**Hand-over note: reception robot for showroom lobbies**

I visited an integrator that fits out the lobbies of one showroom customer. They want a wheeled reception robot: a standing figure with two arms, a turning head and a touch screen in its chest. It meets visitors, speaks and listens, shows content and leads the way. They will take 20 a year and load their own software.

**Site**
- Dry, smooth indoor floors, one 1:12 ramp and an open stair. It must climb the ramp, stay put on it if power fails, and stop before the stair.
- It must turn on the spot inside a 600 mm circle with its arms down, and be no taller than 1,350 mm.
- Two people lift it into a van: 40 kg at most.
- At least 0.4 m/s, and 5 hours on a charge at 60 W mean draw.

**Visitors**
- The integrator's monitor goes in: 12.1 inch, 4:3, open frame, 272 × 206 × 28 mm, VESA 75, 1.7 kg. Its middle should be 650 to 850 mm high. A 20 N press must not rock the robot.
- Either arm points forward at the horizontal. The face turns 50° to each side and nods 10° each way. The hands hold nothing.
- People will tug. A 100 N sideways pull on a hanging hand must neither break it nor tip it over. An arm forced to the end of its travel takes 35 N m at the shoulder, and the head takes 10 N m in turning and in nodding.
- No screw heads on the side that faces visitors.

**Safety and service**
- A stop button halts every motion, even if one contact in the circuit has stuck.
- When it is stopped or switched off, one person must be able to wheel it away.
- Technicians work in the open lobby, so a wheel drive must be changed with the painted body still on.

## Design

**What the lobby does to it**

1. **Load cases.** I plan on 33 kg, 3 of them ballast. Adding up the pieces gives about 36.6 kg (359 N), an estimate to be weighed, and I use whichever is worse. The ramp asks for 359/12 = 30 N. A hanging hand is 504 mm up, so 100 N there heels the robot with 50 N m. The hand is 347 mm from the shoulder axis, which gives 35 N m at the joint.

**Standing firm, yet gripping at the ramp's foot**

2. **Four castors and two drive wheels.** Two drive wheels and one castor always touch the floor. But even with contacts evenly spaced on a 250 mm radius, which fills the 600 mm circle, the support is only 144 mm to each side of the middle: 324 × 0.144 = 47 N m at 33 kg, too little. Tyres at ±172 mm, with four castors 188 mm from the middle, give 324 × 0.172 = 56 N m on a 486 mm base. Two steel blocks, 60 × 88 × 35 mm, lie on the chassis between the castors and add 2.9 kg; without them a 30 kg robot would bear only 294 × 0.172 = 51 N m.

3. **A sprung axle.** With six fixed wheels, the tyres would hang in the air at the ramp's foot by 138/12 × 184/322 = 6.6 mm. The drives therefore trail on two steel arms that can drop 10 mm. A 24 N spring on a 135 mm lever, against the wheel's 70 mm, gives 46 N; with the drive's own weight each tyre presses with about 75 N.

4. **One beam ties the arms.** With independent arms, (324 − 150) × 0.074 = 13 N m would lift one side's castors when their wheels are swung inward. With the beam the tyres share the work: 13 + 150 × 0.172 = 39 N m.

5. **Wheel motors.** Each wheel needs 30 × 0.075/2 = 1.1 N m on the ramp; the 60 W, 50:1 gearmotor gives 7.6 N m. At 60 rpm a 150 mm wheel runs at 0.47 m/s. The gearmotor's 14 mm shaft carries the wheel directly: 359 N at 18 mm is 24 MPa. Spring-applied brakes hold 0.14 × 50 = 7 N m a wheel, so tyre grip sets the limit.

6. **Drives leave downward.** Both stand on a 5 mm plate under the chassis. Ten M5 screws and two plugs free the unit, and it comes out through a window in the chassis. Drives bolted in from above would mean stripping the shells.

**A thin skin that carries nothing**

7. **Inner frame.** Four 20 × 20 aluminium profiles, 776 mm long, join the chassis to three 4 mm decks. A load-bearing shell would need thick walls and would have to come off for every repair.

8. **Formed shells.** At 20 a year, moulds for body halves this size are not worth making. I form 3 mm ABS over one tool for each half and rout the openings. Six pads, bonded inside the front shell or its side sheets, are screwed from behind, so its face shows no screws. Separate blue sheets behind routed windows save masking.

**Arms that get pulled**

9. **Own bearings.** An arm hung on the gearhead's 8 mm shaft would stress it to 35,000/50 = 700 MPa. A hollow 15 mm shaft takes 115 MPa at its outer bearing. Its two 6002 bearings, 30 mm apart, see 35/0.03 = 1.2 kN.

10. **Metal spine.** A 6 mm 6061-T6 plate runs from hub to hand. The sideways tug stresses it to about 120 MPa, against a yield of about 275. Printed shells only cover it.

11. **Torque and stop.** A 0.8 kg arm with its weight at 250 mm needs 2.0 N m; the 20:1 stepper gives 3.5. A hardened 4 mm pin in an arc slot takes the 35 N m: 1,750 N at 20 mm radius, about 1,140 MPa in bending.

**A head that turns round its own leads**

12. **Pan.** A motor on the neck's axis would block the leads. A stepper 60 mm to the rear drives a 4:1 gear pair, and leads pass through the hollow hub and the post's 18 mm bore. It gives 0.6 N m; swinging a 1.8 kg head up to 60°/s in 0.2 s takes about 0.1.

13. **Tilt.** At 15° the head's weight lies about 19 mm off the axis: 1.8 × 9.81 × 0.019 = 0.34 N m. A standard servo is rated at 0.6, and an idler bearing opposite shares the load.

**Stair, stop button and a day's charge**

14. **Edges.** Eight infrared sensors look out under the rim. The front ones meet the floor about 272 mm ahead, 134 mm before the castors. Grip limits braking to 150 × 0.5/36.6 = 2.0 m/s², so a stop takes 54 mm, or about 84 mm with reaction time; at the full 40 kg it would be 89.

15. **Stop circuit.** Two relays in series feed all drives, the coil of each through its own contact of the button. A separately fed button lifts the brakes while it is held.

16. **Battery.** 24 V × 15 Ah = 360 Wh. With a tenth kept back, that is 324/60 = 5.4 h. The pack sits low, over the wheel motors.

17. **Cables.** Power and signal leads pass the decks through grommets. Camera and antenna leads run loose over the right shoulder into a slit grommet, so the yoke comes off with them plugged in.

**Making 20 a year**

- Plates, brackets, tray, fork: laser cut and bent, with an inside radius of one thickness.
- Ballast: sawn from bright steel bar, drilled and tapped.
- Bearing housings, shafts, hubs: milled or turned, with bearing seats cut in one set-up.
- Head, arms, yoke, pads: sintered PA12, no tooling; visible faces sanded and painted.
- Body, base cover, mouth: thermoformed, with draft, then trimmed.
- Bought: motors, drivers, computer, wheels, castors, bearings, sensors, battery.

**Assembly and service**

1. Chassis, ballast, tray, castors, battery, uprights.
2. Base cover bonded to its lugs; drive unit from below, its beam tightened with both wheel shafts on equal blocks.
3. Decks with electronics, then the screen.
4. Shoulder and pan units on the top deck, then the head.
5. Plug in every lead and try the robot while the frame is open.
6. Front pads screwed to the frame, front shell bonded to them, then rear shell and hatch.
7. Yoke halves, side panels, arms.

**Check against the brief**

The model that follows doesn't yet have the changes named below. Castors, joint brakes, contact strip and rerouted leads all hold up its release to a lobby.

- Turning circle: met as drawn, about 530 mm at the hands; the moved castors, their wider cover and the contact strip must still fit into 600.
- Height: met, 1,207 mm, about 1,220 nodding.
- Mass: not shown yet. The 36.6 kg as drawn is an estimate, close to the 40 kg and over my own 33 kg, so the pieces must be weighed. All other changes together must stay within the 3.4 kg that are left.
- Speed: met, 0.47 m/s.
- Five hours: met on paper with a new pack only, 5.4 h. Aged below 300/0.9 = 333 Wh it falls short, so a larger pack has to be worked out within the mass limit; the 60 W is to be measured, with the draw of the new joint brakes, for which 324/5 − 60 = 5 W are to spare.
- Ramp: grip is met. With the axle fully dropped the tyres still press with about 108 N, good for 54 N at a friction of 0.5, against 392/12 = 33 N at the full 40 kg. If power fails, each brake holds 7 N m against 33 × 0.075/2 = 1.2. At the ramp's top the axle rises only 2 mm, so the robot rocks over; to be tested, and if it jolts, the axle must rise 6.6 mm.
- Stair: met on geometry, to be tested; an edge slanting at 33° is still seen 102 mm before a castor, against 89 to stop.
- Monitor: met, middle at 745 mm. A press at the top edge of the glass lifts the front castors at (324 − 150) × 0.138/0.838 = 29 N.
- Gestures: met; arms 100° forward, face ±60°, nod ±15°.
- Sideways tug: strength met, 120 MPa against 275 in the spine and 115 against about 300 in the C45 shaft. Tipping to be tested: 359 × 0.172 = 62 N m against 50, but only 56 at 33 kg, and it heels first. More ballast, up to 40 kg, would give 392 × 0.172 = 67 N m, but the other changes need that weight; if it tips, the track must widen.
- Forced joints: shoulder met on paper, as a pin of 60 HRC bears about 2,000 MPa. Tilt isn't shown: 10/0.03 = 333 N on the fork's edges also loads servo and idler, and the servo's bearing has to be worked out; if it is too weak, that side too needs a bearing of its own. Pan to be tested, as the set screws' seats in the post are only 0.8 mm deep; should they slip, each joint needs a short pin through the post's wall that stays clear of the leads.
- Screw heads: met from the front; the four in the yoke's top sit about 50 to 70 mm down in 7 mm wells.
- Stop button: met for the wheels, with two breaks in series to every drive. Missed for a raised arm, which has no brake and sinks once its power is cut; a nodding head has none either and may sink too. Each shoulder needs a spring-applied brake that holds more than 2.0 N m at the joint but slips below the gearhead's 3.5, and the tilt axis one for more than 0.34 that slips before the servo's gears strip; room for them has to be found.
- Wheeling away: to be tested; about 32 N expected, or 32 × 40/36.6 = 35 N at the full 40 kg.
- Drive change: met, with the robot on its back, on padding that keeps the stop button off the floor.

Weak spots as drawn: at 33 kg it tips fore and aft at 324 × 0.138 = 45 N m, so a forward pull of about 45 N on a raised hand can topple it. The castors, and the edge sensors ahead of them, must move further out within the 600 mm circle; how far, and with what drop at the ramp's foot, has to be worked out, and the pull it then bears tried. The bumper pads cover only a fifth of the rim and back up the distance sensors; a contact strip round the whole rim must replace them. It gives less than the robot needs to stop, so a bump at full speed has to be measured. Without power the arms sink. The loose leads can be snagged, and must run down the neck post instead; whether their plugs pass has to be tried.

design.py (build123d, millimetres) builds the pieces and their assembly, and ends with product, the parts list, where each made piece names the folder of its shop programs. Its other words: bodies: what moves as one, the first standing still; joins: how the copies of a body hold; joints: a tree, each at 0 in the pose drawn; flexible: thin and springy; stops: copies that meet at the end of a range; couples: gears, screws, belts and cables; rolls: how it runs on the floor; springs: their two ends; cables: drawn only; order: each copy with the way it comes from, and how far; show: about six seconds of the product at work; along: threaded on before the wire is fixed; in_place: wound, tied or threaded where it sits; yearly: how many are made in a year; spec: the ratings, loads, sizes and flows of such a product; drives: what moves each axis; tools: tool points with their payload. Part 1 of 5:

FILE: design.py
"""Wheeled reception robot with a chest screen: two drive wheels, two shoulders, head pan and tilt."""
import math
from bisect import bisect
from functools import cache

from build123d import *


def polar(radius, degrees):
    return radius * math.cos(math.radians(degrees)), radius * math.sin(math.radians(degrees))


def grid(x, y, at=(0, 0)):
    """The corners of an x by y rectangle about a point."""
    return [(at[0] + i * x / 2, at[1] + j * y / 2) for i in (-1, 1) for j in (-1, 1)]


# ---- Axes
WHEEL_D, WHEEL_W, TRACK = 150, 36, 344
AXLE_Z = WHEEL_D / 2
MID_Y = 26  # plane of the shoulders and of the seam in body and yoke
SHOULDER_Z, ARM_X = 835, 207
ARM_BACK, ARM_FORWARD = 30, 100
PAN_RANGE, TILT_RANGE, TILT_Z = 60, 15, 1050
PAN = -5

# ---- Body shells
WALL, THIN, SEAM, BOND = 3, 2.5, 0.6, 0.1  # formed wall, printed wall, open seam, glue line
DRAFT = 2
TORSO = [  # z, half width, front, back, fullness in front, fullness behind
    (80, 218, -211, 219, 2, 2), (175, 216, -211, 218, 2, 2), (295, 206, -203, 209, 2.07, 2.05), (400, 187, -187, 193, 2.27, 2.3),
    (475, 169, -169, 172, 2.55, 2.55), (535, 159, -152, 155, 2.95, 2.7), (590, 155, -138, 145, 3.7, 2.9), (640, 158, -128, 141, 4.9, 3.3),
    (700, 167, -120, 141, 7.2, 3.9), (770, 176, -116, 144, 10.5, 4.6), (830, 180, -114, 146, 12.5, 4.8), (855, 181, -114, 146, 11, 4.6),
    (878, 193, -114, 146, 4.4, 3.4), (902, 214, -114, 145, 2.6, 2.5), (970, 222, -112, 145, 2.3, 2.3)]
APRON = [  # z, depth of the middle line, rise 100 to the side: the hollow from the screen to the foot of the oval
    (190, -228, 32), (234, -208, 32), (280, -185, 32), (380, -148, 30), (450, -131, 29), (520, -119, 24), (560, -115, 15),
    (610, -111, 4), (655, -108, 2), (840, -101, 2), (970, -99, 2)]
OVAL_Z, OVAL_W, OVAL_H, OVAL_RISE = 412, 108, 266, 14
BELLY_Z, BELLY_D, CREASE_R = 520, 26, 12
HEM_Z, HEM_TILT = 147, 10
HEM = Plane((0, 0, HEM_Z), (1, 0, 0), (0, math.sin(math.radians(HEM_TILT)), math.cos(math.radians(HEM_TILT))))
BANDS = [(198, 271, -180, 175), (292, 379, -158, 160), (399, 475, -127, 142)]  # bottom, top, front end; rear end
BAND_PANEL_X, BAND_LAP = 95, 10
SEAM_LAP, TONGUES = 12, {"hem": (156, 184), "waist": (489, 522)}  # tongues of each shell lie behind the other's edge; z of the rear shell's
NECKLINE_Z = 850
NECKLINE = [(35, NECKLINE_Z + 2), (82, NECKLINE_Z + 7), (112, NECKLINE_Z + 19), (158, NECKLINE_Z)]  # x, z of the front shell's top edge
SCREEN_Z, SCREEN_W, SCREEN_H, SCREEN_Y = 745, 250, 186, -86
SPEAKER_PANEL = [(113, 638), (96, 592), (62, 550)]  # x, z of its right edge
SPEAKER_X, SPEAKER_Z, SPEAKER_BEVEL = 71, 606, (4.5, 1.7)
ARMHOLE_Y, ARMHOLE_HALF, ARMHOLE_TOP, ARMHOLE_FOOT = 12, 100, 897, 574
ARMHOLE_WIDEST = ARMHOLE_TOP - ARMHOLE_HALF
ARMHOLE_DISH = [(560, 149), (600, 146), (680, 145), (760, 151), (810, 158), (860, 160), (880, 165), (910, 180)]  # z, x of its floor
LOUVRE_Z, LOUVRE_PITCH, LOUVRE_SLANT, LOUVRES = 702, 9, 20, 15
LOUVRE_RIBS = (-17, 35)  # y of the ribs behind the slats
HATCH_Z, HATCH_W, HATCH_H, HATCH_LAP = 410, 130, 190, 8
STOP_Z, STOP_SEAT_D = 690, 50
RELEASE_Z, RELEASE_D, RELEASE_L = 645, 16, 20  # the button that lifts the brakes while it is held

# ---- Base cover
BASE_Z, BASE_R = 38, 243
BASE_SIDE_Z, BASE_CROWN_R, BASE_OPEN_R, BASE_BLEND = 72, 212, 197, 12
SONAR_Z, SONAR_PITCH, SONAR_HOLE = 79, 26, 16.25
SONAR_TURNS = (0, 62, 180, -62)  # about z from the front
RANGER_X, RANGER_W, RANGER_H = 49, 24, 19
BUMPER_TURNS, BUMPER_Z, BUMPER_W, BUMPER_H = (31, 100, -100, -31), 60, 76, 27
BUMPER_BACK, BUMPER_PIN, BUMPER_PINS = 234, 5, [(-17, BUMPER_Z), (17, BUMPER_Z)]  # a pad's flat back, from the robot's axis
BUMPER_STROKE, BUMPER_TRIP = 4, 1  # a pad stands 3 proud and sinks under the cover's skin, so that a blow lands on the cover and its lugs
BUMPER_SPRING_D, BUMPER_WIRE, BUMPER_FITTED, BUMPER_FREE = 8, 0.6, 10, 15  # two hold a pad out with 8 N
BRIDGE, BRIDGE_Z, BRIDGE_FEET, BRIDGE_SEAT = (221, 229), (BUMPER_Z - 9, BUMPER_Z + 21), (45, 59), 226  # the bridge behind a pad: faces, edges, feet, its springs' seat
OPTO, OPTO_SLOT, OPTO_BEAM, OPTO_HOLES = (13.4, 16, 6), (5, 8.5), 2.5, [(-4, 10), (4, 10)]  # slotted optical switch: case, slot, beam from the tips, holes
BUMPER_SWITCH = Plane((0, -BRIDGE[0], BUMPER_Z), (1, 0, 0), (0, -1, 0)).location

# ---- Yoke and collar
ROOF = [(-126, 822), (-107, 861), (-73, 888), (-10, 916), (40, 930), (90, 939), (124, 932), (145, 899), (154, 822)]  # y, z in the middle
ROOF_DROP, ROOF_FRONT_DROP, YOKE_HALF, YOKE_BLEND = 21, 24, 215, 4
COLLAR_TILT, COLLAR_R, COLLAR_FLARE = 17, 105, 42
COLLAR = Plane((0, -9, 880), (1, 0, 0), (0, -math.sin(math.radians(COLLAR_TILT)), math.cos(math.radians(COLLAR_TILT))))
THROAT_Y, THROAT_Z, POD_W, POD_H, POD_BACK = -92, 856, 62, 41, -67
COLLAR_CREST, COLLAR_DISH = (56, 22), (36, 11)  # radius, height of the rim round the post, and of its floor
POST_D, POST_BORE = 23, 18
LEAD_X, LEAD_Y, LEAD_Z, LEAD_HOLE, LEAD_WEB, LEAD_BUNDLE = -72, 143, 886, 10, 1.5, 8  # where the leads of camera and antenna enter the yoke
YOKE_SCREWS = [(145, 2), (92, 114)]  # x, y
YOKE_PEG, YOKE_PEG_D, LEAD_SLOT = (165, 911), 4, 4  # x, z of the peg across the yoke's seam; the leads' way into their grommet
COLLAR_SEAM = [(0, 3), (COLLAR_R - 7, MID_Y), (YOKE_HALF, MID_Y)]  # x, y: from the post to the yoke's seam

# ---- Arms: about the shoulder's axis, +x outward
UPPER_ARM = [(-165, 26, -30, 32), (-130, 26.5, -28, 33), (-90, 27, -27, 32), (-30, 27, -27, 30)]  # z, half width, front, back
FOREARM = [(-310, 21, -120, -66), (-280, 21, -101, -46), (-225, 24, -67, -4), (-190, 25, -45, 21), (-165, 26, -30, 32)]
DOME = [(0, -64), (22, -55), (35, -30), (39, 0), (36, 25), (24, 45), (0, 54)]  # radius, z
DOME_IN, ELBOW = 3, -165  # the halves are split at the elbow to fit the printer
HAND_Y, HAND_Z, HAND_L, HAND_H, HAND_W, HAND_TURN = -103, -331, 98, 98, 54, -20
THUMB, THUMB_W, THUMB_L = Plane((0, -33, 24), (0, *polar(1, -28)), (1, 0, 0)), 40, 60
PALM_D, CAP_D, CAP_X, CAP_Z = 60, 54, 32, -3
CAP_BORE, CAP_SEAT, CAP_BARB = 50, 10, 0.6
ARM_SCREWS = [(2, -70), (2, -140), (-15, -195), (-45, -240), (-68, -287), (-93, -369)]  # y, z
ARM_WELL, HAND_WELL = 7, 12  # the screws' wells; the last two lie in the hand

# ---- Head: about the middle of its ball
HEAD_R, HEAD_Y, HEAD_Z = 120, 15, 1068
EYE_X, EYE_Z, EYE_D, EYE_RIM_D, EYE_DEPTH, EYELID, EYE_BLEND = 52, 37, 54, 76, 13, 15, 3
NOSE_Z, NOSE_D, NOSE_H, NOSE_RISE = 7, 20, 23, 9
HEAD_TIES, HEAD_TIE_D, HEAD_TIE_L, HEAD_TIE_SEAT = grid(184, 134), 9, 12, 4  # x, z of the screws that draw the two halves together from behind
MOUTH = [(-130, -9), (-84, -9), (-62, -56), (-26, -77), (-26, -130), (-130, -130)]  # y, z of the face's lower opening
MOUTH_BEVEL = 5, 1.6  # wide, deep
CHIN = [(-130, -83), (-87, -65), (-44, -96), (-33, -79), (-26, -77), (0, -77), (0, -130), (-130, -130)]
CHIN_BEVEL = 2
BROW = [(-72, 130), (-61, 95), (-43, 80), (-20, 74), (130, 74), (130, 130)]
BROW_SHELF_D, BROW_SHELF_Y = 204, -48  # floor of the slot under the crest
CREST_R, CREST_Y, CAMERA_Z = 123, -40, 119
TEMPLE_RIB, TEMPLE_GROOVE = 4, 1.5
CREST_SCREWS, CREST_Z = [polar(84, turn) for turn in (48, 132)], BROW[-2][1]
EAR_X, EAR_D, EAR_RISE = 105, 114, 32
EAR_DIMPLES, DIMPLE_DEPTH = [(0, -33, 11, 11), (-30, -14, 7, 13), (30, -14, 7, 13)], 1.7  # x, y, half axes across and along of the egg that sinks it

# ---- Catalogue units, to their data sheets
SWIVEL_CASTOR_PLATE_D = 50  # wheel diameter
SWIVEL_CASTOR_PLATE_W = 20  # tread width
SWIVEL_CASTOR_PLATE_H = 70  # total height, floor to plate top
SWIVEL_CASTOR_PLATE_PL = 60  # plate length
SWIVEL_CASTOR_PLATE_PW = 60  # plate width
SWIVEL_CASTOR_PLATE_PT = 2  # plate thickness
SWIVEL_CASTOR_PLATE_HX = 48  # bolt holes apart, along the plate's length
SWIVEL_CASTOR_PLATE_HY = 48  # bolt holes apart, along its width
SWIVEL_CASTOR_PLATE_HOLE = 6.2  # bolt hole
SWIVEL_CASTOR_PLATE_OFF = 23  # axle behind the swivel axis
SWIVEL_CASTOR_PLATE_HUB = 25  # hub length, between the fork's legs
SWIVEL_CASTOR_PLATE_AXLE = 6  # axle bolt
SWIVEL_CASTOR_PLATE_T = 2  # fork sheet thickness
SWIVEL_CASTOR_PLATE_RACE = 40  # diameter of the swivel bearing
SWIVEL_CASTOR_PLATE_RH = 8  # height of the swivel bearing
STEPPER_NEMA_S = 42.3  # side of the square flange
STEPPER_NEMA_L = 34  # body length behind the flange's face
STEPPER_NEMA_P = 31  # pitch of the four screw holes
STEPPER_NEMA_HOLE = 3  # screw hole: thread's diameter (NEMA 8 to 17, tapped) or through hole (23, 34)
STEPPER_NEMA_DEEP = 4.5  # depth of the screw hole
STEPPER_NEMA_PILOT = 22  # centring boss's diameter
STEPPER_NEMA_PH = 2  # centring boss's height
STEPPER_NEMA_D = 5  # shaft diameter
STEPPER_NEMA_SL = 24  # shaft's length from the flange's face
STEPPER_NEMA_FLAT = 4.5  # from the flat, or the keyway's floor, to the shaft's far side; equal to D if round
STEPPER_NEMA_CUT = 5  # width of the flat or keyway
STEPPER_NEMA_CL = 15  # length of the flat or keyway from the shaft's end
STEPPER_NEMA_FRONT = 8  # front end cap's thickness
STEPPER_NEMA_REAR = 9  # rear end cap's thickness
STEPPER_NEMA_CH = 4.5  # chamfer of the four corners
STEPPER_NEMA_HEAD = 0  # room cut in the corners for screw heads, radius; 0 if the holes are tapped
STEPPER_NEMA_WIRE = 1.2  # lead's outer diameter
EMERGENCY_STOP_D = 22  # threaded body in the hole
EMERGENCY_STOP_COLLAR = 29.5  # collar diameter
EMERGENCY_STOP_COLLAR_H = 11  # collar height
EMERGENCY_STOP_HEAD = 40  # mushroom head diameter
EMERGENCY_STOP_HEAD_H = 19  # head height
EMERGENCY_STOP_RISE = 39  # head's top above the panel, without a key
EMERGENCY_STOP_TRAVEL = 5  # travel to the latch
EMERGENCY_STOP_KEY_D = 0  # lock barrel in the head, 0 for twist release
EMERGENCY_STOP_PANEL = 2  # panel thickness that it is drawn for
EMERGENCY_STOP_MAX_PANEL = 5  # thickest panel
EMERGENCY_STOP_NUT = 29  # fixing ring diameter
EMERGENCY_STOP_NUT_H = 6  # fixing ring height
EMERGENCY_STOP_DEEP = 47  # depth behind the panel's front, without solder tabs
EMERGENCY_STOP_BLOCK_W = 10  # width of one contact block
EMERGENCY_STOP_BLOCK_L = 38  # length of the contact blocks
EMERGENCY_STOP_BLOCKS = 2  # contact blocks side by side
EMERGENCY_STOP_SCREW = 5.5  # head of a terminal screw, turned from behind (0: solder tabs)
EMERGENCY_STOP_TERM_W = 0  # solder tab's width (0: screw terminals)
EMERGENCY_STOP_TERM_T = 0  # solder tab's thickness
EMERGENCY_STOP_TERM_L = 0  # solder tab's length
PARALLEL_KEY_B = 5  # width
PARALLEL_KEY_H = 5  # height
PARALLEL_KEY_L = 25  # length over the round ends
PARALLEL_KEY_CHAMFER = 0.3  # chamfer of the long edges
P_CLIP_NYLON_D = 3  # diameter of the cable or bundle that it holds
P_CLIP_NYLON_W = 10  # width of the band
P_CLIP_NYLON_T = 1.2  # thickness of the band
P_CLIP_NYLON_BEND = 1  # inner radius of the upper leg's bend
P_CLIP_NYLON_HOLE = 4.4  # screw hole
P_CLIP_NYLON_HX = 9.5  # from the cable's axis to the screw
P_CLIP_NYLON_END = 14.5  # from the cable's axis to the legs' end
SPEAKER_D = 40  # outside diameter
SPEAKER_H = 5.5  # depth over all
SPEAKER_RIM = 2.6  # width of the gasket on the rim
SPEAKER_RIM_H = 0.7  # gasket thickness
SPEAKER_TRAY = 3  # basket depth, rim to floor
SPEAKER_FLOOR = 32.6  # diameter of the basket's floor
SPEAKER_CUP = 17  # magnet cup diameter
SPEAKER_VENT = 3.5  # vents in the floor
RUBBER_GROMMET_HOLE = 10  # hole in the panel
RUBBER_GROMMET_T = 1.5  # panel thickness
RUBBER_GROMMET_BORE = 7  # bore, for the cable
RUBBER_GROMMET_OD = 14  # flange diameter
RUBBER_GROMMET_F = 2  # flange thickness, each side
RUBBER_GROMMET_H = 5.5  # height over all
RUBBER_GROMMET_SKIN = 0  # skin that closes the bore at the outer face, 0 if open
EAR_R = ((EAR_D / 2) ** 2 + EAR_RISE ** 2) / (2 * EAR_RISE)
ANTENNA_BACK, ANTENNA_WAY, ANTENNA_L = 38, (62, 20, 50), 84  # degrees behind the ear's tip; the whip's direction from its boss
ANTENNA_BOSS = Pos(0, 0, EAR_RISE - EAR_R) * Rot(-ANTENNA_BACK, 0, 0) * Pos(0, 0, EAR_R + 0.5)
MOUTH_HALF, MOUTH_BACK, MOUTH_T = 101, -20, 2
MIC_D, CAMERA_D, EYE_T = 9.7, 14, 2

# ---- Fasteners: clearance holes, holes for heat-set inserts and clinch nuts
CLEAR, INSERT, CLINCH = {3: 3.4, 4: 4.5, 5: 5.5, 6: 6.6}, {3: 4, 4: 5}, {3: 4.2, 4: 5.4, 5: 6.4}
PITCH = {3: 0.5, 4: 0.7, 5: 0.8, 6: 1, 8: 1.25}
SENSOR_PITCH = 0.5  # M5 x 0.5 barrel, IEC 60947-5-2
DOWEL_D, DOWEL_L, DOWEL_IN = 4, 10, 6  # ISO 2338; length that is pressed in
DOWEL_SLIP, DOWEL_CLOCK = 4.02, 4.1  # the first of a pair locates in a reamed hole; the second only clocks, in a drilled one

# ---- Chassis, wheel drives, castors and battery
CHASSIS_D, CHASSIS_T, CHASSIS_TOP = 440, 5, 30
CHASSIS_Z = CHASSIS_TOP - CHASSIS_T
DRIVE_Z = CHASSIS_Z - CHASSIS_T  # both wheel drives stand on a plate under the chassis, and come out downward with it while every shell stays on
DRIVE_PLATE = [(52, -56), (60, -86), (88, -105), (146, -120), (141, -56), (141, 94), (60, 94), (52, 72)]  # x, y of its left edge
DRIVE_WINDOW = [(87, -32), (82, -96), (156, -96), (156, -80), (193, -80), (201, 0), (193, 80), (107, 80), (107, 52)]  # their way through the chassis
DRIVE_SCREWS, DRIVE_PILOT = [(s * x, y) for x, y in ((40, -44), (72, -80), (134, -107), (40, 61), (96, 84)) for s in (1, -1)], 9.2  # the heads of the uprights' screws locate the plate
STEEL_T, SHEET_T = 3, 2
GEARHEAD_X, GEARHEAD_PILOT, WHEEL_SHAFT_D = 143, 32, 14
MOTOR_PLUG = (0, 50, -67)  # where the cable leaves its plug on the gearmotor
GEARHEAD_SCREWS = [polar(22.5, a) for a in (45, 135, 225, 315)]
WHEEL_SEAT = (TRACK - WHEEL_W) / 2 - GEARHEAD_X
KEY_SEAT = Plane((0, WHEEL_SHAFT_D / 2 - 3, WHEEL_SEAT + 17), (0, 0, 1), (0, 1, 0))  # DIN 6885 keyway, 3 deep
PIVOT_Y, PIVOT_Z, PIVOT_HOLE, PIVOT_PLAY = -70, 45, 6.2, 0.4  # the body stands on four castors, and the drive wheels trail on a sprung axle
PIVOT_BLOCK, PIVOT_SCREWS, PIVOT_DOWELS = (24, 32, 38), [(4, 8), (-4, 30)], [(-6, 6), (6, 32)]  # wide, high, long; across, along
PIVOT_RISE = PIVOT_Z - CHASSIS_Z - PIVOT_BLOCK[1] / 2
BUSH_BORE, BUSH_D, BUSH_L, BUSH_FLANGE, BUSH_T = 10, 12, 10, 18, 1
SWING_T, SWING_WEB, SWING_W = 4, 18, PIVOT_BLOCK[2] + 2 * BUSH_T + PIVOT_PLAY  # sheet; web ahead of the pivot; between the cheeks
BEAM, BEAM_Y, BEAM_SCREWS = (10, 40), 38, [(0, -15), (0, 15)]  # it ties the two arms, so that the tyres too hold the body upright: it takes 39 N m to heel it
GUIDE_X, GUIDE_Y, GUIDE_D, GUIDE_FOOT, CAP_SLEEVE, BUFFER_L = 123, 65, 8, 16, 14, 12
TAB_Z, TAB_W, DROOP_Z, BUMP_Z = 62, 24, 42, 70  # an arm's tab and its two stops: the axle drops 10, and rises 2 onto rubber; the foot of a 1:12 ramp asks for 6.4
SPRING_D, SPRING_WIRE, SPRING_FITTED, SPRING_FREE = 18, 1.2, 30, 73  # 24 N; with the axle's own weight a tyre presses with 75 N
TRAY_W, TRAY_L, TRAY_TOP, TRAY_FEET = 126, 140, 114, grid(96, 172)
BATTERY, BATTERY_PLAY, TIE_D, TIE_Y = (80, 170, 130), 1, 10, 40  # four tie rods fence its sides, and the strap's lips its ends
TIES = grid(BATTERY[0] + 2 * BATTERY_PLAY + TIE_D, 2 * TIE_Y)
STRAP_W, STRAP_ARM, STRAP_LIP = 40, 22, 28
FOAM, FOAM_GAP = (76, 20, 5), 3.5  # the strap is screwed home on the rods, and only two foam pads press on the pack, with 150 N
TIE_L = BATTERY[2] + FOAM_GAP
CASTOR_TURNS, CASTOR_R, CASTOR_ROOM = (31, -31, 149, -149), 188, 52  # about z from the front
CASTOR_H, CASTOR_D, CASTOR_TRAIL = SWIVEL_CASTOR_PLATE_H, SWIVEL_CASTOR_PLATE_D, SWIVEL_CASTOR_PLATE_OFF
CASTOR_PLATE, CASTOR_PLATE_T = [(78, -92), (110, -118), (141, -171), (86, -204), (70, -179)], 6
CASTOR_BOLTS, CASTOR_POSTS = grid(48, 48), [(s * x, y) for x, y in ((70, -101), (36, -168)) for s in (1, -1)]
BALLAST, BALLASTS, BALLAST_SCREWS = (60, 88, 35), [(0, -142), (0, 142)], [(0, -30), (0, 30)]  # wide, long, high; the blocks' middles; screws from there. They add 2.9 kg against tipping
LUG_TURNS, LUG_R, LUG_W = (10, -10, 56, -56, 170, -170, 124, -124), 200, 32
CLIFF_SENSOR, CLIFF_R, CLIFF_Z, CLIFF_TILT = (27, 11, 12), 220, 47, 50  # one in each lug looks out under the rim, and sees an edge 100 or more before a wheel; a stop from full speed takes 84
CLIFF_SEAT = Plane((0, -CLIFF_R, CLIFF_Z), (1, 0, 0), (0, *polar(1, -90 - CLIFF_TILT)))

# ---- Frame and decks
PROFILE = 20  # slot-6 aluminium profile
UPRIGHTS = grid(150, 120, (0, 15))
DECK_T, LOWER_Z, WAIST_Z, TOP_Z = 4, 290, 570, 806
ANGLE_LEG, ANGLE_HOLE = 32, 22  # of deck and shell brackets, from the outside corner
DECK_SCREWS = [(x + math.copysign(PROFILE / 2 + ANGLE_HOLE, x), y) for x, y in UPRIGHTS]
FRAME_HOLE = 5.2  # cross holes in the uprights set the heights of decks and screen
MOUNTS = {"lower front": (140, -56, LOWER_Z), "waist front": (128, -20, WAIST_Z),  # x, face of the bracket, deck
          "lower rear": (56, 172, LOWER_Z), "waist rear": (56, 124, WAIST_Z), "top rear": (56, 124, TOP_Z)}
PAD_D, PAD_FLOOR, PAD_BORE, PAD_HOLE, BAND_T = 22, 6, 9, 12, 2
PAD_BOSS, PAD_H, TOP_PAD_X, TOP_PAD_Z = 16, 42, 147, 790
PANEL_FOOT_X, PANEL_FOOT_L, MAGNET_D, MAGNET_T = 139, 6.5, 15, 4  # the bracket behind a side panel's foot, the boss that bears on it and its magnet of 25 N
FRONT_HOLES = [(0, BELLY_Z, BELLY_D), *[(s * SPEAKER_X, SPEAKER_Z, SPEAKER_D + 5) for s in (-1, 1)], *[(s * SONAR_PITCH / 2, THROAT_Z, 18) for s in (-1, 1)]]
REAR_HOLES = [(0, STOP_Z, STOP_SEAT_D), (0, RELEASE_Z, RELEASE_D + 0.3), *[(s * x, z - ANGLE_HOLE, PAD_HOLE) for x, y, z in MOUNTS.values() if y > 0 for s in (-1, 1)]]
SPEAKER_Y, BELLY_Y, STOP_Y, RELEASE_Y = -103, -100, 146, 141
HATCH_SCREWS = [(196, 325), (155, 495)]  # y of the seat, z
SWITCH_Y, SWITCH_Z, SWITCH_X, FAN_Y, FAN_Z = 182, 364, 20, 158, 440
FAN_SCREWS = grid(50, 50, (0, FAN_Z))
SCREEN_PLATE_T = 3
SCREEN_BACK = UPRIGHTS[0][1] - PROFILE / 2 - SCREEN_PLATE_T
VESA, SCREEN_PLATE_SCREWS = grid(75, 75), grid(150, 70)  # VESA 75

# ---- Electronics on the decks: middles, (x, y, height), sockets in the lid
COMPUTER = [(0, 72)], (116, 130, 40), {"power": (48, -48), "screen": (10, -48), "serial": (10, -34), "audio": (44, -30), "microphone": (28, -34), "fan": (0, 48),
                                       "antenna": (-36, 0), "camera": (-24, 0)}
WHEEL_DRIVERS = [(122, 15), (-122, 15)], (54, 96, 24), {"motor": (0, -20), "power": (0, -33), "signal": (0, 10), "brake": (0, -5)}
CONVERTERS = [(100, -92), (-100, -92)], (44, 62, 22), {1: (-12, 14), 2: (-12, -12), 3: (0, -12), 4: (12, 0), "in": (0, 2)}
STEPPER_DRIVERS = [(42, 63), (0, 63), (-42, 63)], (36, 64, 22), {"motor": (0, 16), "signal": (0, -17), "in": (-6, 0), "out": (6, 0)}
AMPLIFIER = [(80, 120)], (36, 60, 16), {"power": (0, 0), "audio": (0, 14), 1: (5, -14), 2: (-5, -14)}
LOWER_UNITS = COMPUTER, WHEEL_DRIVERS, CONVERTERS, AMPLIFIER
BOARD_T, BOARD_LIFT, PLUG_RISE = 1.6, 8, 4
POWER_BOARD, POWER_BOARD_AT = (124, 110), (0, -88)
MOTION_BOARD, MOTION_BOARD_AT = (120, 80), (0, -36)
SENSOR_BOARD, SENSOR_BOARD_AT = (120, 70), (0, -140)
MOUTH_BOARD, MOUTH_BOARD_Z, MOUTH_SCREW_X, MOUTH_PLUG_X = (96, 30), -32, 20, 38
MOUTH_SCREWS = [(-MOUTH_SCREW_X, 0), (MOUTH_SCREW_X, 0)]
POWER_PLUGS = {"battery": (42, 45), "main switch": (2, 45), "12 V": (-48, 45), "stop": (-40, 32), "charge": (51, 24), "monitor": (-55, 4),
               "left wheel": (40, -47), "steppers": (14, -47), "6 V": (-14, -47), "right wheel": (-40, -47), "release": (29, 6), "right brake": (40, 12), "left brake": (54, 12)}
SENSOR_PLUGS = {
    **{name: (17 * k - 34, -27) for k, name in enumerate(("right front cliff", "right ranger", "front sonar", "left ranger", "left front cliff"))},
    **{f"{hand} {name}": (x, 11 * k - 16.5) for hand, x in (("left", 47), ("right", -47)) for k, name in enumerate(("front bumper", "side cliff", "sonar", "side bumper"))},
    **{name: (17 * k - 42.5, 27) for k, name in enumerate(("right quarter cliff", "right rear cliff", "rear sonar", "link", "left rear cliff", "left quarter cliff"))}}
MOTION_PLUGS = {
    **{name: (47, 22 - 11 * k) for k, name in enumerate(("left wheel", "link"))},
    **{name: (-47, 22 - 11 * k) for k, name in enumerate(("right wheel", "monitor", "thermistor"))},
    **{name: (16 * k - 40, 31) for k, name in enumerate(("right shoulder", "6 V", "pan", "computer", "12 V", "left shoulder"))},
    **{name: (13 * k - 39, -31) for k, name in enumerate(("right home", "tilt", "mouth", "presence", "pan home", "left home", "throat sonar"))}}
CABLE_HOLE = 22
LOWER_WAYS, WAIST_WAYS, TOP_WAYS = [(38, -18), (77, 15), (-77, 15)], [(-76, 15), (76, 15), (-22, 17), (22, 17)], [(-35, 78), (35, 78)]

# ---- Shoulder unit: along its axis from the block's inner face
BLOCK_X, BLOCK_W = (109, 152), 60
BLOCK_L, BLOCK_H = BLOCK_X[1] - BLOCK_X[0], 2 * (SHOULDER_Z - TOP_Z - DECK_T)
B6002, B6805, B625 = (15, 32, 9), (25, 37, 7), (5, 16, 5)  # bore, outside, width
SPIGOT, BEARING_SPAN, LIP_BORE = 2, 30, 28
SEAT_DEPTH = SPIGOT + BEARING_SPAN + B6002[2]
ADAPTER_H, ADAPTER_L, ADAPTER_FLOOR, ADAPTER_SCREWS = 44, 15, 6, [(-25, 0), (25, 0)]
NEMA_SCREWS, NEMA_PILOT, GEAR_SHAFT_D = grid(31, 31), 22, 8  # NEMA 17
BLOCK_FEET = grid(44, 15, (0, 20.5))  # across, along
BLOCK_DOWELS = [(-22, 5), (22, 5)]
PANEL_SCREWS, PANEL_FACE_X = [(-24, -19), (24, -19)], 160.5
STOP_R, STOP_SLOT, STOP_DEPTH = 20, 4.6, 8
STOP_PIN, STOP_PIN_L, STOP_PIN_IN = 4, 20, 13
STOP_HALF, STOP_AT_REST = (ARM_FORWARD + ARM_BACK) / 2, (ARM_FORWARD - ARM_BACK) / 2
(HOME_X, HOME_Y), HOME_Z = polar(STOP_R, STOP_HALF - 90), BLOCK_L - 4.5
HOME_GAP = 0.4  # from a home switch to its pin, set by the jam nut
FELT_T, FELT_GAP = 1.5, 1.2  # the dust ring between block and hub
HUB_D, HUB_BORE, HUB_Z, SPINE_T, SPINE_PILOT = 48, 16, BLOCK_L + FELT_GAP, 6, 26
HUB_L = ARM_X - SPINE_T / 2 - BLOCK_X[0] - HUB_Z
HUB_SCREW_Z, HUB_SCREW_R = 20, 13.5
GEAR_SHAFT_L, GEAR_KEY, GEAR_KEY_L, GEAR_KEY_DEPTHS = 20, 3, 14, (1.8, 1.4)  # the 3 x 3 key that such gearheads are sold with; its keyway's depth in shaft and in hub to DIN 6885
COUPLING_Z, KEYWAY_END = -12, 15  # the shoulder shaft's inner end; the cross hole that its keyway runs out into
GEAR_KEY_SEAT = Plane((GEAR_SHAFT_D / 2 - GEAR_KEY_DEPTHS[0], 0, GEAR_SHAFT_L - 2 - GEAR_KEY_L / 2), (0, 0, 1), (1, 0, 0))
FLANGE_SCREWS = [polar(18, a) for a in (45, 135, 225, 315)]
YOKE_FOOT_Z = SHOULDER_Z + BLOCK_H / 2

# ---- Pan unit: heights from the pan plate's underside
PAN_SPACER, PAN_POSTS = 25, grid(108, 36)
PAN_Z = TOP_Z - PAN_SPACER - DECK_T
MODULE, GEAR_TEETH, PINION_TEETH, BACKLASH = 1, 96, 24, 0.15
PINION_Y = MODULE * (GEAR_TEETH + PINION_TEETH) / 2
GEAR_Z, PINION_Z = (7, 16, 23), (6, 15, 24)  # foot of the boss, foot and top of the teeth
GEAR_BOSS, PINION_BOSS, GEAR_SCREW_Z = 46, 16, 11
PAN_SEAT, PAN_HUB_D, PAN_STOP_R, PAN_FLANGE = 34, 32, 38, 5
PAN_PIN_Z = TOP_Z + DECK_T - PAN_Z - STOP_PIN_L
SEAT_D, GEAR_SEAT, POST_SEAT = 4.2, 1.5, 0.8  # the set screws' points sit in flat seats, which clock gear, post and fork
PAN_HOME = polar(PAN_STOP_R, PAN_RANGE - 90)
PAN_HOUSING_SCREWS = [polar(27, a) for a in (45, 135, 225, 315)]
PAN_DOWELS = [polar(27, a) for a in (0, 180)]
POST_FOOT, POST_TOP, POST_SCREWS = PAN_Z + 30, 1010, (39, 49)

# ---- Tilt unit
TILT_T, FORK_Z, FORK_X, FORK_Y, FORK_COLLAR_D = 3, POST_TOP + 5, 33, (-24, 44), 33
FORK_STOP_Y = (30, 40)  # the head frame lands on the cheeks' edges, this far to each side of the axis
FORK_SCREWS, FORK_COLLAR_SCREWS = [polar(19, a) for a in (45, 135, 225, 315)], (-12, -20)
SERVO_AT, SERVO_SLOT = (10.1, 0), (41, 20.6)  # the case's middle from the axis; its slot in the fork
SERVO_SCREWS, HORN_SCREWS = grid(49.5, 10, SERVO_AT), [polar(7, a) for a in (45, 135, 225, 315)]
HORN_FACE = 18
FRAME_X = FORK_X + HORN_FACE
IDLER_SCREWS, IDLER_SPACER = [polar(12.5, a) for a in (60, 180, 300)], 20
FRAME_TOP, FRAME_TAB_Y, HEAD_LUG_X, HEAD_LUG_Y = 18, -62, 18, 42  # from the middle of the head
LEAD_CLIP_X, LEAD_CLIP_Y = 31, 20
CLIP_SCREWS = [(s * (LEAD_CLIP_X + P_CLIP_NYLON_HX), LEAD_CLIP_Y) for s in (1, -1)]


# ======== Helpers
UP = (Align.CENTER, Align.CENTER, Align.MIN)
FAR = 600


def read(rows, z):
    """A table's values at z, on smooth curves through its rows that never overshoot them."""
    k = min(max(bisect([row[0] for row in rows], z) - 1, 0), len(rows) - 2)

    def slope(i, c):
        rates = [(rows[j + 1][c] - rows[j][c]) / (rows[j + 1][0] - rows[j][0]) for j in (i - 1, i) if 0 <= j < len(rows) - 1]
        return 2 * rates[0] * rates[-1] / (rates[0] + rates[-1]) if rates[0] * rates[-1] > 0 else 0

    h = rows[k + 1][0] - rows[k][0]
    t = (z - rows[k][0]) / h
    return [(1 + 2 * t) * (1 - t) ** 2 * rows[k][c] + t * (1 - t) ** 2 * h * slope(k, c) + t * t * (3 - 2 * t) * rows[k + 1][c] + t * t * (t - 1) * h * slope(k + 1, c)
            for c in range(1, len(rows[0]))]


def steps(first, last, count):
    return [first + (last - first) * k / (count - 1) for k in range(count)]


def under(surface, u, z, depth):
    """The point at the same height that lies depth under a surface."""
    normal = (surface(u + 1e-3, z) - surface(u - 1e-3, z)).cross(surface(u, z + 0.5) - surface(u, z - 0.5)).normalized()
    level = Vector(normal.X, normal.Y, 0)
    return surface(u, z) - level * (depth / level.length ** 2)


def curve(points):
    return Edge.make_spline(points, parameters=list(range(len(points))))


def closed(points, *corners):
    """A spline through points, closed by straight lines over the corners."""
    way = [points[-1], *corners, points[0]]
    return Wire([curve(points), *(Edge.make_line(a, b) for a, b in zip(way, way[1:]))])


def block(x=(-FAR, FAR), y=(-FAR, FAR), z=(-FAR, 3 * FAR)):
    """A box between limits."""
    return Solid.make_box(x[1] - x[0], y[1] - y[0], z[1] - z[0], Plane((x[0], y[0], z[0])))


def rod(d, start, end):
    """A cylinder between two points."""
    way = Vector(end) - Vector(start)
    return Solid.make_cylinder(d / 2, way.length, Plane(start, z_dir=way))


def prism(sketch, plane, start, end):
    """A sketch on a plane, extruded from start to end along the plane's normal."""
    with BuildPart() as part:
        with BuildSketch(plane.offset(start)):
            add(sketch)
        extrude(amount=end - start)
    return part.part


def outline(points, radius=0, grow=0):
    """A polygon with rounded corners, grown all round."""
    area = sum(a[0] * b[1] - a[1] * b[0] for a, b in zip(points, [*points[1:], points[0]]))
    with BuildSketch() as shape:
        Polygon(*(points if area > 0 else points[::-1]), align=None)
        if radius:
            fillet(shape.vertices(), radius)
        if grow:
            offset(amount=grow)
    return shape.sketch


def turned(profile):
    """A solid of revolution about z from (diameter, z) corners."""
    with BuildPart() as part:
        with BuildSketch(Plane.XZ):
            add(outline([(d / 2, z) for d, z in profile]))
        revolve(axis=Axis.Z)
    return part.part


def common(first, *others, less=()):
    """What some shapes share, less some others."""
    with BuildPart() as part:
        add(first)
        for other in others:
            add(other, mode=Mode.INTERSECT)
        for other in less:
            add(other, mode=Mode.SUBTRACT)
    return part.part


def mirrored(shape):
    with BuildPart() as part:
        add(shape)
        mirror(about=Plane.YZ, mode=Mode.REPLACE)
    return part.part


def facing(turn):
    """An upright plane through the robot's axis that faces turn degrees round from the front."""
    return Plane((0, 0, 0), (*polar(1, turn), 0), (*polar(1, turn - 90), 0))


# ======== The body's surfaces
def torso_point(u, z, side):
    """u runs from 0 to 1 round the front (side -1) or the back (side 1)."""
    half, front, back, full_front, full_back = read(TORSO, z)
    deep, n = (MID_Y - front, full_front) if side < 0 else (back - MID_Y, full_back)
    c, s = polar(1, 180 * u)
    r = (abs(c) ** n + abs(s) ** n) ** (-1 / n)
    return Vector(side * (half - math.tan(math.radians(DRAFT)) * deep * r * s) * r * c, MID_Y + side * deep * r * s, z)


def apron_point(x, z, oval=False):
    y, rise = read(APRON, z)
    bulge = OVAL_RISE * (1 - (2 * x / OVAL_W) ** 2 - (2 * (z - OVAL_Z) / OVAL_H) ** 2) if oval else 0
    return Vector(x, y - rise * (x / 100) ** 2 - bulge, z)


@cache
def torso(depth=0, low=90, high=880, count=36):
    """The bell of the body, depth under its skin."""
    sections = []
    for z in steps(low, high, count):
        front, back = ([under(lambda u, z: torso_point(u, z, side), u, z, depth) for u in steps(0, 1, 29)] for side in (-1, 1))
        left, right = Vector(front[0].X, MID_Y, z), Vector(-front[0].X, MID_Y, z)
        sections.append(Wire([curve([left, *front[1:-1], right]), curve([right, *back[1:-1], left])]))
    return Solid.make_loft(sections)


@cache
def apron(depth=0):
    """The air in front of the hollow front face, from which the oval rises."""
    def lofted(half, heights, oval, far_y):
        rows = [[under(lambda x, z: apron_point(x, z, oval), x, z, depth) for x in steps(-half, half, 7)] for z in heights]
        return Solid.make_loft([closed(row, (row[-1].X, far_y, row[0].Z), (row[0].X, far_y, row[0].Z)) for row in rows])

    oval = lofted(OVAL_W / 2 + 10, steps(OVAL_Z - OVAL_H / 2 - 20, OVAL_Z + OVAL_H / 2 + 20, 12), True, -60)
    return common(lofted(200, steps(200, 965, 28), False, -400), less=[oval])


@cache
def body(depth=0):
    """The bell with its hollow front, whose edge is blended."""
    bell = common(torso(depth), less=[apron(depth)]).solid()
    boxes = [(edge, edge.bounding_box(optimal=False)) for edge in bell.edges()]
    beside_oval = lambda box: box.min.Z < OVAL_Z - OVAL_H / 2 - 20 or max(box.max.X, -box.min.X) > OVAL_W / 2 + 12
    return bell.fillet(CREASE_R - depth, [edge for edge, box in boxes if box.size.Z > 1 and box.max.Y < 0 and beside_oval(box)])


def band_outline(bottom, top, front, rear):
    """A band's window from the side."""
    nose, mid = 0.34 * (top - bottom), (bottom + top) / 2
    with BuildSketch() as band:
        with BuildLine():
            Line((front + nose, bottom), (rear - nose, bottom))
            ThreePointArc((rear - nose, bottom), (rear, mid), (rear - nose, top))
            Line((rear - nose, top), (front + nose, top))
            ThreePointArc((front + nose, top), (front, mid), (front + nose, bottom))
        make_face()
        fillet(band.vertices(), 24)
    return band.sketch


def armhole_outline(grow=0):
    """The egg-shaped opening under each shoulder, from the side."""
    with BuildSketch() as egg:
        with BuildLine():
            TangentArc((ARMHOLE_Y - ARMHOLE_HALF, ARMHOLE_WIDEST), (ARMHOLE_Y, ARMHOLE_FOOT - 14), tangent=(0, -1))
            mirror(about=Plane.YZ.offset(ARMHOLE_Y))
            ThreePointArc((ARMHOLE_Y + ARMHOLE_HALF, ARMHOLE_WIDEST), (ARMHOLE_Y, ARMHOLE_TOP), (ARMHOLE_Y - ARMHOLE_HALF, ARMHOLE_WIDEST))
        make_face()
        fillet(egg.vertices().sort_by(Axis.Y)[0], 28)
        if grow:
            offset(amount=grow)
    return egg.sketch


def neckline_outline(lift=0):
    """All that lies over the front shell's top edge, from the front."""
    right = [(x, z + lift) for x, z in [*NECKLINE, (300, NECKLINE_Z), (300, 1050)]]
    return outline(right + [(-x, z) for x, z in right[::-1]], 18)


def screen_outline(grow=0):
    return outline([grid(SCREEN_W, SCREEN_H, (0, SCREEN_Z))[k] for k in (0, 2, 3, 1)], 3.5, grow)


def hatch_outline(grow=0):
    return outline([grid(HATCH_W, HATCH_H, (0, HATCH_Z))[k] for k in (0, 2, 3, 1)], 15, grow)


def formed_half(side):
    """A half of the body as it comes off the forming tool."""
    skin = body if side < 0 else torso
    return common(skin(), block(y=sorted((MID_Y + side * SEAM / 2, side * FAR)), z=(100, 875)), less=[skin(WALL)])


def half_shell(side):
    """A formed half with its hem, band windows and armholes. The routed edges are sanded round before painting"""
    with BuildPart() as shell:
        add(formed_half(side))
        split(bisect_by=HEM.offset(SEAM))
        with BuildSketch(Plane.YZ):
            add([band_outline(*band) for band in BANDS])
            add(armhole_outline())
        extrude(amount=FAR, both=True, mode=Mode.SUBTRACT)
    return shell.part


def make_front_shell():
    with BuildPart() as shell:
        add(half_shell(-1))
        with BuildSketch(Plane.XZ.offset(-MID_Y)):
            add([neckline_outline(), screen_outline()])
            for x, z, d in FRONT_HOLES:
                with Locations((x, z)):
                    Circle(d / 2)
        extrude(amount=FAR, mode=Mode.SUBTRACT)
    return shell.part


def make_rear_shell():
    with BuildPart() as shell:
        add(half_shell(1))
        with BuildSketch(Plane.XZ):
            add([neckline_outline(), hatch_outline()])
            for x, z, d in REAR_HOLES:
                with Locations((x, z)):
                    Circle(d / 2)
        extrude(amount=-FAR, mode=Mode.SUBTRACT)
    return shell.part


def band_bell(depth):
    return torso(depth, BANDS[0][0] - 3 * BAND_LAP, BANDS[-1][1] + 3 * BAND_LAP, 14)


@cache
def band_panel(side):
    """The blue sheet that lies behind three band windows. The front one runs on behind the rear shell's edge."""
    limits = block((BAND_PANEL_X, FAR), sorted((MID_Y + SEAM_LAP + side * SEAM / 2, side * FAR)), (BANDS[0][0] - BAND_LAP, BANDS[-1][1] + BAND_LAP))
    return common(torso(WALL + BOND), limits, less=[band_bell(WALL + BOND + BAND_T)])


def make_front_band_panel_left():
    return band_panel(-1)


def make_front_band_panel_right():
    return mirrored(band_panel(-1))


def make_rear_band_panel_left():
    return band_panel(1)


def make_rear_band_panel_right():
    return mirrored(band_panel(1))


def make_screen_bezel():
    """The reveal between the front shell and the glass, with a flange for the glue."""
    with BuildPart() as bezel:
        add(common(prism(screen_outline(7), Plane.XZ, -SCREEN_Y + 1, 130), apron(WALL + 2)))
        add(prism(screen_outline(2), Plane.XZ, -SCREEN_Y + SEAM, 130))
        add(prism(screen_outline(), Plane.XZ, 0, 140), mode=Mode.SUBTRACT)
        add(Pos(0, BOND, 0) * body(WALL), mode=Mode.INTERSECT)
    return bezel.part


def make_speaker_panel():
    top, mid, foot = SPEAKER_PANEL
    with BuildPart() as panel:
        with BuildSketch(Plane.XZ.offset(90)) as shape:
            with BuildLine():
                ThreePointArc(foot, mid, top)
                mirror(about=Plane.YZ)
                for x, z in (top, foot):
                    Line((-x, z), (x, z))
            make_face()
            fillet(shape.vertices(), 7)
        extrude(amount=60)
        add(apron(-BOND), mode=Mode.INTERSECT)
        add(apron(-BOND - THIN), mode=Mode.SUBTRACT)
        front = panel.faces().sort_by(SortBy.AREA)[-2:].sort_by(Axis.Y)[0]
        chamfer(front.edges(), *SPEAKER_BEVEL, reference=front)
        for x in (-SPEAKER_X, SPEAKER_X):
            add(common(rod(SPEAKER_D + 4, (x, SPEAKER_Y + 3, SPEAKER_Z), (x, -140, SPEAKER_Z)), less=[apron(-1)]))  # speaker's cup
            add(rod(SPEAKER_D + 2 * BOND, (x, SPEAKER_Y, SPEAKER_Z), (x, 0, SPEAKER_Z)), mode=Mode.SUBTRACT)
            add(common(rod(SPEAKER_D - 3, (x, 0, SPEAKER_Z), (x, -140, SPEAKER_Z)), less=[apron(-0.5)]), mode=Mode.SUBTRACT)
        with BuildSketch(Plane.XZ):
            with Locations((-SPEAKER_X, SPEAKER_Z), (SPEAKER_X, SPEAKER_Z)):
                with PolarLocations(14.5, 14):
                    SlotOverall(6.5, 1.5)
                with PolarLocations(8.5, 6):
                    SlotOverall(7, 1.5, rotation=90)
                with PolarLocations(3.5, 5):
                    Circle(0.9)
        extrude(amount=140, mode=Mode.SUBTRACT)
    return panel.part


def upper_torso(depth=0):
    return torso(depth, 836, 962, 15)


def dish(depth):
    """The air beside the side panel's hollow floor."""
    rows = [[Vector(read(ARMHOLE_DISH, z)[0] - depth + 7 * (v / ARMHOLE_HALF) ** 2 - 0.06 * v * (abs(v) / ARMHOLE_HALF), ARMHOLE_Y + v, z) for v in steps(-112, 112, 9)]
            for z in steps(ARMHOLE_DISH[0][0], ARMHOLE_DISH[-1][0], 20)]
    return Solid.make_loft([closed(row, (260, row[-1].Y, row[0].Z), (260, row[0].Y, row[0].Z)) for row in rows])


@cache
def make_side_panel_left():
    """The louvred tray in the armhole, screwed to the shoulder block. Its foot bears on a steel bracket, where a magnet holds it."""
    foot = MID_Y, WAIST_Z + DECK_T + ANGLE_HOLE
    with BuildPart() as panel:
        add(common(prism(armhole_outline(-SEAM), Plane.YZ, 120, 240), dish(2), torso(0, 560, 910, 30)))
        add(common(prism(armhole_outline(-SEAM - 2), Plane.YZ, 120, 250), dish(0)), mode=Mode.SUBTRACT)
        for y, z in PANEL_SCREWS:
            add(rod(10, (BLOCK_X[1], MID_Y + y, SHOULDER_Z + z), (PANEL_FACE_X, MID_Y + y, SHOULDER_Z + z)))
        add(rod(MAGNET_D + 4, (PANEL_FOOT_X, *foot), (PANEL_FOOT_X + PANEL_FOOT_L, *foot)))
        add(rod(MAGNET_D + 2 * BOND, (PANEL_FOOT_X, *foot), (PANEL_FOOT_X + MAGNET_T + BOND, *foot)), mode=Mode.SUBTRACT)
        with BuildSketch(Plane.YZ):
            with Locations((MID_Y, SHOULDER_Z)):
                Circle(HUB_D / 2 + 1.5)
                with Locations(*PANEL_SCREWS):
                    Circle(CLEAR[3] / 2)
            for k in steps(-1, 1, LOUVRES):
                with Locations((ARMHOLE_Y - 3 - 4 * k, LOUVRE_Z + k * LOUVRE_PITCH * (LOUVRES - 1) / 2)):
                    SlotOverall((156 + 14 * k) * math.sqrt(1 - 0.72 * k * k), 2.8, rotation=LOUVRE_SLANT)
        extrude(amount=FAR, mode=Mode.SUBTRACT)
        for y in LOUVRE_RIBS:
            add(common(block((120, 200), (y - 1.5, y + 1.5), (LOUVRE_Z - 82, LOUVRE_Z + 82)), dish(10), less=[dish(1.5)]))
    return panel.part


def make_side_panel_right():
    return mirrored(make_side_panel_left())

# ======== Yoke and collar
@cache
def roof(depth=0):
    """The arch over the shoulders; it droops toward both tips."""
    line = curve([Vector(0, y, z) for y, z in ROOF])
    profile = [line @ t - Vector(1, 0, 0).cross(line % t) * depth for t in steps(0, 1, 21)]
    sections = []
    for x in steps(-230, 230, 15):
        out = abs(x) / YOKE_HALF
        row = [Vector(x, p.Y, p.Z - out ** 4 * (ROOF_DROP * ((p.Z - ROOF[0][1]) / 100) ** 2 + ROOF_FRONT_DROP * math.exp(-((p.Y + 90) / 45) ** 2))) for p in profile]
        sections.append(closed(row, (x, row[-1].Y, 790 - depth), (x, row[0].Y, 790 - depth)))
    return Solid.make_loft(sections)


def funnel(grow, low):
    """The cone that sinks the collar into the yoke."""
    flare = math.tan(math.radians(COLLAR_FLARE))
    return COLLAR * Rot(0, 0, 90) * turned([(0, low), (2 * (COLLAR_R + grow), low), (2 * (COLLAR_R + grow), -grow / 2), (2 * (COLLAR_R + grow + 70 * flare), 70 - grow / 2), (0, 70 - grow / 2)])


def throat_holes():
    return [rod(SONAR_HOLE, (x, THROAT_Y + 6, THROAT_Z), (x, -130, THROAT_Z)) for x in (-SONAR_PITCH / 2, SONAR_PITCH / 2)]


def seam_peg(d, front, back):
    x, z = YOKE_PEG
    return rod(d, (x, MID_Y + front, z), (x, MID_Y + back, z))


@cache
def yoke_half():
    """The left half of the yoke, with a ledge for the collar, two screw pillars and a boss across the seam. Its roof is blended into flank and funnel."""
    outside = common(upper_torso(), roof(), block(x=(BOND / 2, FAR)), less=[apron(), funnel(0, -THIN)]).solid()
    top = outside.faces().filter_by(GeomType.BSPLINE).sort_by(Axis.Z)[-1]
    outside = outside.fillet(YOKE_BLEND, top.edges().sort_by(SortBy.LENGTH)[-3:])
    pillars = [rod(11, (x, y, YOKE_FOOT_Z), (x, y, 960)) for x, y in YOKE_SCREWS] + [seam_peg(11, -10, 10), rod(10, (YOKE_PEG[0], MID_Y, YOKE_PEG[1]), (YOKE_PEG[0], MID_Y, 960))]
    room = common(upper_torso(THIN), roof(THIN), block(x=(-10, FAR)), less=[apron(THIN), funnel(THIN, -2 * THIN), *pillars])
    with BuildPart() as yoke:
        add(common(outside, less=[room]))
        add(common(block((-20, 280), (-200, 200), (800, 1000)), less=[prism(neckline_outline(SEAM), Plane.XZ, -FAR, FAR), block(x=(-30, 155), y=(-90, 100)), block(x=(-30, 110), y=(0, 128))]), mode=Mode.SUBTRACT)
        add(COLLAR * rod(2 * COLLAR_R - 12, (0, 0, -12), (0, 0, 5)), mode=Mode.SUBTRACT)
        add(prism(armhole_outline(), Plane.YZ, BLOCK_X[1] + 2, FAR), mode=Mode.SUBTRACT)
        add(block((-1, POD_W / 2 + 0.3), (-FAR, 0)), mode=Mode.SUBTRACT)
        for x, y in YOKE_SCREWS:
            add(rod(CLEAR[3], (x, y, YOKE_FOOT_Z), (x, y, 960)), mode=Mode.SUBTRACT)
            add(rod(7, (x, y, YOKE_FOOT_Z + 4), (x, y, 960)), mode=Mode.SUBTRACT)
    return yoke.part


@cache
def make_yoke_front_left():  # the yoke is printed in quarters to fit the printer
    return common(yoke_half(), block(y=(-FAR, MID_Y - SEAM / 2)), less=[seam_peg(YOKE_PEG_D + 0.4, -8, 1)])


@cache
def make_yoke_rear_left():
    """The yoke parts at its seam, so that it comes off with the head in place."""
    with BuildPart() as yoke:
        add([common(yoke_half(), block(y=(MID_Y + SEAM / 2, FAR))), seam_peg(YOKE_PEG_D, -6, 1)])
        chamfer(yoke.faces().sort_by(Axis.Y)[0].edges(), 0.8)
    return yoke.part


def make_yoke_front_right():
    return mirrored(make_yoke_front_left())


def make_yoke_rear_right():
    """The two leads are laid into their slit grommet through a slot, with their plugs on, and are tied to a finger."""
    at = lambda y: (LEAD_X, LEAD_Y + y, LEAD_Z)
    with BuildPart() as yoke:
        add([mirrored(make_yoke_rear_left()), rod(20, at(-3.5), at(2.5))])
        add([rod(16, at(0), at(10)), rod(16, at(-LEAD_WEB), at(-10))], mode=Mode.SUBTRACT)
        add([rod(LEAD_HOLE, at(-10), at(10)), Pos(at(0)) * block((-LEAD_SLOT / 2, LEAD_SLOT / 2), (-10, 10), (-50, 0))], mode=Mode.SUBTRACT)
        add(Pos(at(0)) * block((-3, 3), (-8, -3), (8.2, 10.5)))
        add(Pos(at(0)) * block((-3, 3), (-8, -4), (1.6, 10.5)))
        add(common(rod(LEAD_BUNDLE, at(-4), at(-15)), block(z=(LEAD_Z + 1.6, 3 * FAR))))
    return yoke.part


def collar_dome(depth):
    rim = COLLAR_R - 0.3 - 3 * depth
    crest, floor = ((r, z - 1.2 * depth) for r, z in (COLLAR_CREST, COLLAR_DISH))
    with BuildPart() as dome:
        with BuildSketch(Plane.YZ) as section:
            with BuildLine():
                ThreePointArc((rim, -depth), (82, 12 - 1.2 * depth), crest)
                TangentArc(floor, crest, tangent=(1, 0))
                Polyline(floor, (0, floor[1]), (0, BOND - THIN - depth), (rim, BOND - THIN - depth), (rim, -depth))
            make_face()
            fillet(section.vertices().sort_by(Axis.Y)[-1], 6 - depth)
        revolve(axis=Axis.Z)
    return COLLAR * dome.part


def sensor_pod(depth):
    with BuildPart() as pod:
        with BuildSketch(Plane.XZ.offset(depth - POD_BACK)) as arch:
            with Locations((0, NECKLINE_Z - 7 - depth)):
                Rectangle(POD_W - 2 * depth, POD_H, align=(Align.CENTER, Align.MIN))
            fillet(arch.vertices().group_by(Axis.Y)[-1], 24 - depth)
        extrude(amount=POD_BACK - THROAT_Y + 5.2 - 2 * depth)
        fillet(pod.faces().sort_by(Axis.Y)[0].edges().sort_by(Axis.Z)[1:], 7 - depth)
    return pod.part


@cache
def whole_collar():
    """A low dome on the yoke's ledge, dished round the post, with the pod of the throat sensor."""
    with BuildPart() as collar:
        add([collar_dome(0), sensor_pod(0)])
        add([common(collar_dome(THIN), block(y=(THROAT_Y - 2, FAR))), sensor_pod(THIN)], mode=Mode.SUBTRACT)
        split(bisect_by=COLLAR.offset(BOND - THIN))
        add(block(y=(THROAT_Y - 5, FAR)), mode=Mode.INTERSECT)
        add([rod(POST_D + 6, (0, 0, 850), (0, 0, 950)), block((-23, 23), (THROAT_Y - 1, THROAT_Y + 16), (800, THROAT_Z + 11))], mode=Mode.SUBTRACT)
        add(throat_holes(), mode=Mode.SUBTRACT)
    return collar.part


def collar_half(side):
    right = [(x, y + side * SEAM / 2) for x, y in COLLAR_SEAM] + [(YOKE_HALF, side * FAR)]
    return common(whole_collar(), prism(outline(right + [(-x, y) for x, y in right[:0:-1]]), Plane.XY, 800, 1000))


def make_collar():
    return collar_half(-1)


def make_rear_collar():
    return collar_half(1)


# ======== Base cover
def base_radius(z):
    return BASE_R - (z - BASE_Z) * math.tan(math.radians(DRAFT))


@cache
def base_drum(depth=0):
    """A drafted drum whose round shoulder runs into the sloping hem: tall in front, low behind."""
    lean, tilt = math.radians(DRAFT), math.tan(math.radians(HEM_TILT))
    foot = BASE_Z - 12 - depth

    def point(turn, t):
        c, s = polar(1, turn)
        top = HEM_Z - BASE_CROWN_R * s * tilt
        side = BASE_SIDE_Z + 22 * (1 - s)
        if t <= 0:
            z = side + t * (side - foot)
            r = base_radius(z) - depth
        else:
            wide, high, a = base_radius(top) - BASE_CROWN_R, top - side + 3, t * math.pi / 2
            normal = math.atan2(wide * math.sin(a), high * math.cos(a))
            z = side + high * math.sin(a)
            r = base_radius(z) - wide * (1 - math.cos(a)) - depth * math.cos(normal)
            z -= depth * math.sin(normal)
        return Vector(r * c, r * s, z)

    rings = [Wire([Edge.make_spline([point(turn, t) for turn in range(75, 435, 10)], periodic=True)]) for t in (-1, -0.8, -0.6, -0.4, -0.2, 0, 0.13, 0.28, 0.46, 0.62, 0.76, 0.88, 1)]
    with BuildPart() as drum:
        add(Solid.make_loft(rings))
        split(bisect_by=HEM.offset(-depth), keep=Keep.BOTTOM)
        fillet(drum.faces().filter_by(GeomType.PLANE).sort_by(Axis.Z)[-1].edges(), BASE_BLEND - depth)
    return drum.part


def bumper_outline(grow=0):
    with BuildSketch() as oval:
        with BuildLine():
            for side in (-1, 1):
                ThreePointArc((-BUMPER_W / 2 - 6, BUMPER_Z), (0, BUMPER_Z + side * BUMPER_H / 2), (BUMPER_W / 2 + 6, BUMPER_Z))
        make_face()
        fillet(oval.vertices(), 6)
        if grow:
            offset(amount=grow)
    return oval.sketch


def ranger_outline(x):
    return outline([(x - RANGER_W / 2, SONAR_Z), (x, SONAR_Z - RANGER_H / 2), (x + RANGER_W / 2, SONAR_Z), (x, SONAR_Z + RANGER_H / 2)], 2.2)


def make_base_cover():
    windows = [(turn, Pos(side * SONAR_PITCH / 2, sonar_z(turn)) * disc(SONAR_HOLE)) for turn in SONAR_TURNS for side in (-1, 1)]
    windows += [(0, ranger_outline(x)) for x in (-RANGER_X, RANGER_X)] + [(turn, bumper_outline()) for turn in BUMPER_TURNS]
    with BuildPart() as cover:
        add(common(base_drum(), block(z=(BASE_Z, FAR)), less=[base_drum(WALL)]))
        Cylinder(BASE_OPEN_R, FAR, mode=Mode.SUBTRACT)
        add([prism(shape, facing(turn), BASE_OPEN_R + 10, BASE_R + 10) for turn, shape in windows], mode=Mode.SUBTRACT)
    return cover.part


def sonar_z(turn):
    return BUMPER_Z if turn == 180 else SONAR_Z  # the rear pair sits lower


def base_cone(depth):
    """The straight lower wall of the base cover, depth under its skin."""
    return turned([(0, BASE_Z), (2 * (base_radius(BASE_Z) - depth), BASE_Z), (2 * (base_radius(100) - depth), 100), (0, 100)])


def make_bumper_pad():
    """A cushion that slides in its window on two pins. Its flange stops it behind the wall, and a flag on its back cuts the beam of a switch."""
    with BuildPart() as pad:
        with BuildSketch(Plane.XZ):
            with Locations((base_radius(BUMPER_Z) - 5, BUMPER_Z)):
                Ellipse(8, BUMPER_H / 2 + 1)
        revolve(axis=Axis.Z)
        add(prism(bumper_outline(-0.3), facing(0), 200, FAR), mode=Mode.INTERSECT)
        add(common(prism(bumper_outline(4), facing(0), 200, FAR), base_cone(WALL + 0.02)))
        add(base_cone(WALL + 2), mode=Mode.SUBTRACT)
        add(common(prism(panel(BUMPER_W - 6, 12, 0, (0, BUMPER_Z)), facing(0), BUMPER_BACK, FAR), base_cone(WALL + 1)))
        add([facing(0) * seat for seat in pins(BUMPER_SPRING_D + 0.6, BUMPER_PINS, BUMPER_BACK, BRIDGE_SEAT + BUMPER_FITTED)], mode=Mode.SUBTRACT)
        add([facing(0) * pin for pin in pins(BUMPER_PIN, BUMPER_PINS, BRIDGE[0] - 0.5, BRIDGE_SEAT + BUMPER_FITTED)])
        chamfer(pad.edges().group_by(Axis.Y)[-1], 0.5)
        add(BUMPER_SWITCH * slab(2, 5, OPTO[2] / 2 + BUMPER_TRIP, BUMPER_BACK - BRIDGE[0]))
    return pad.part
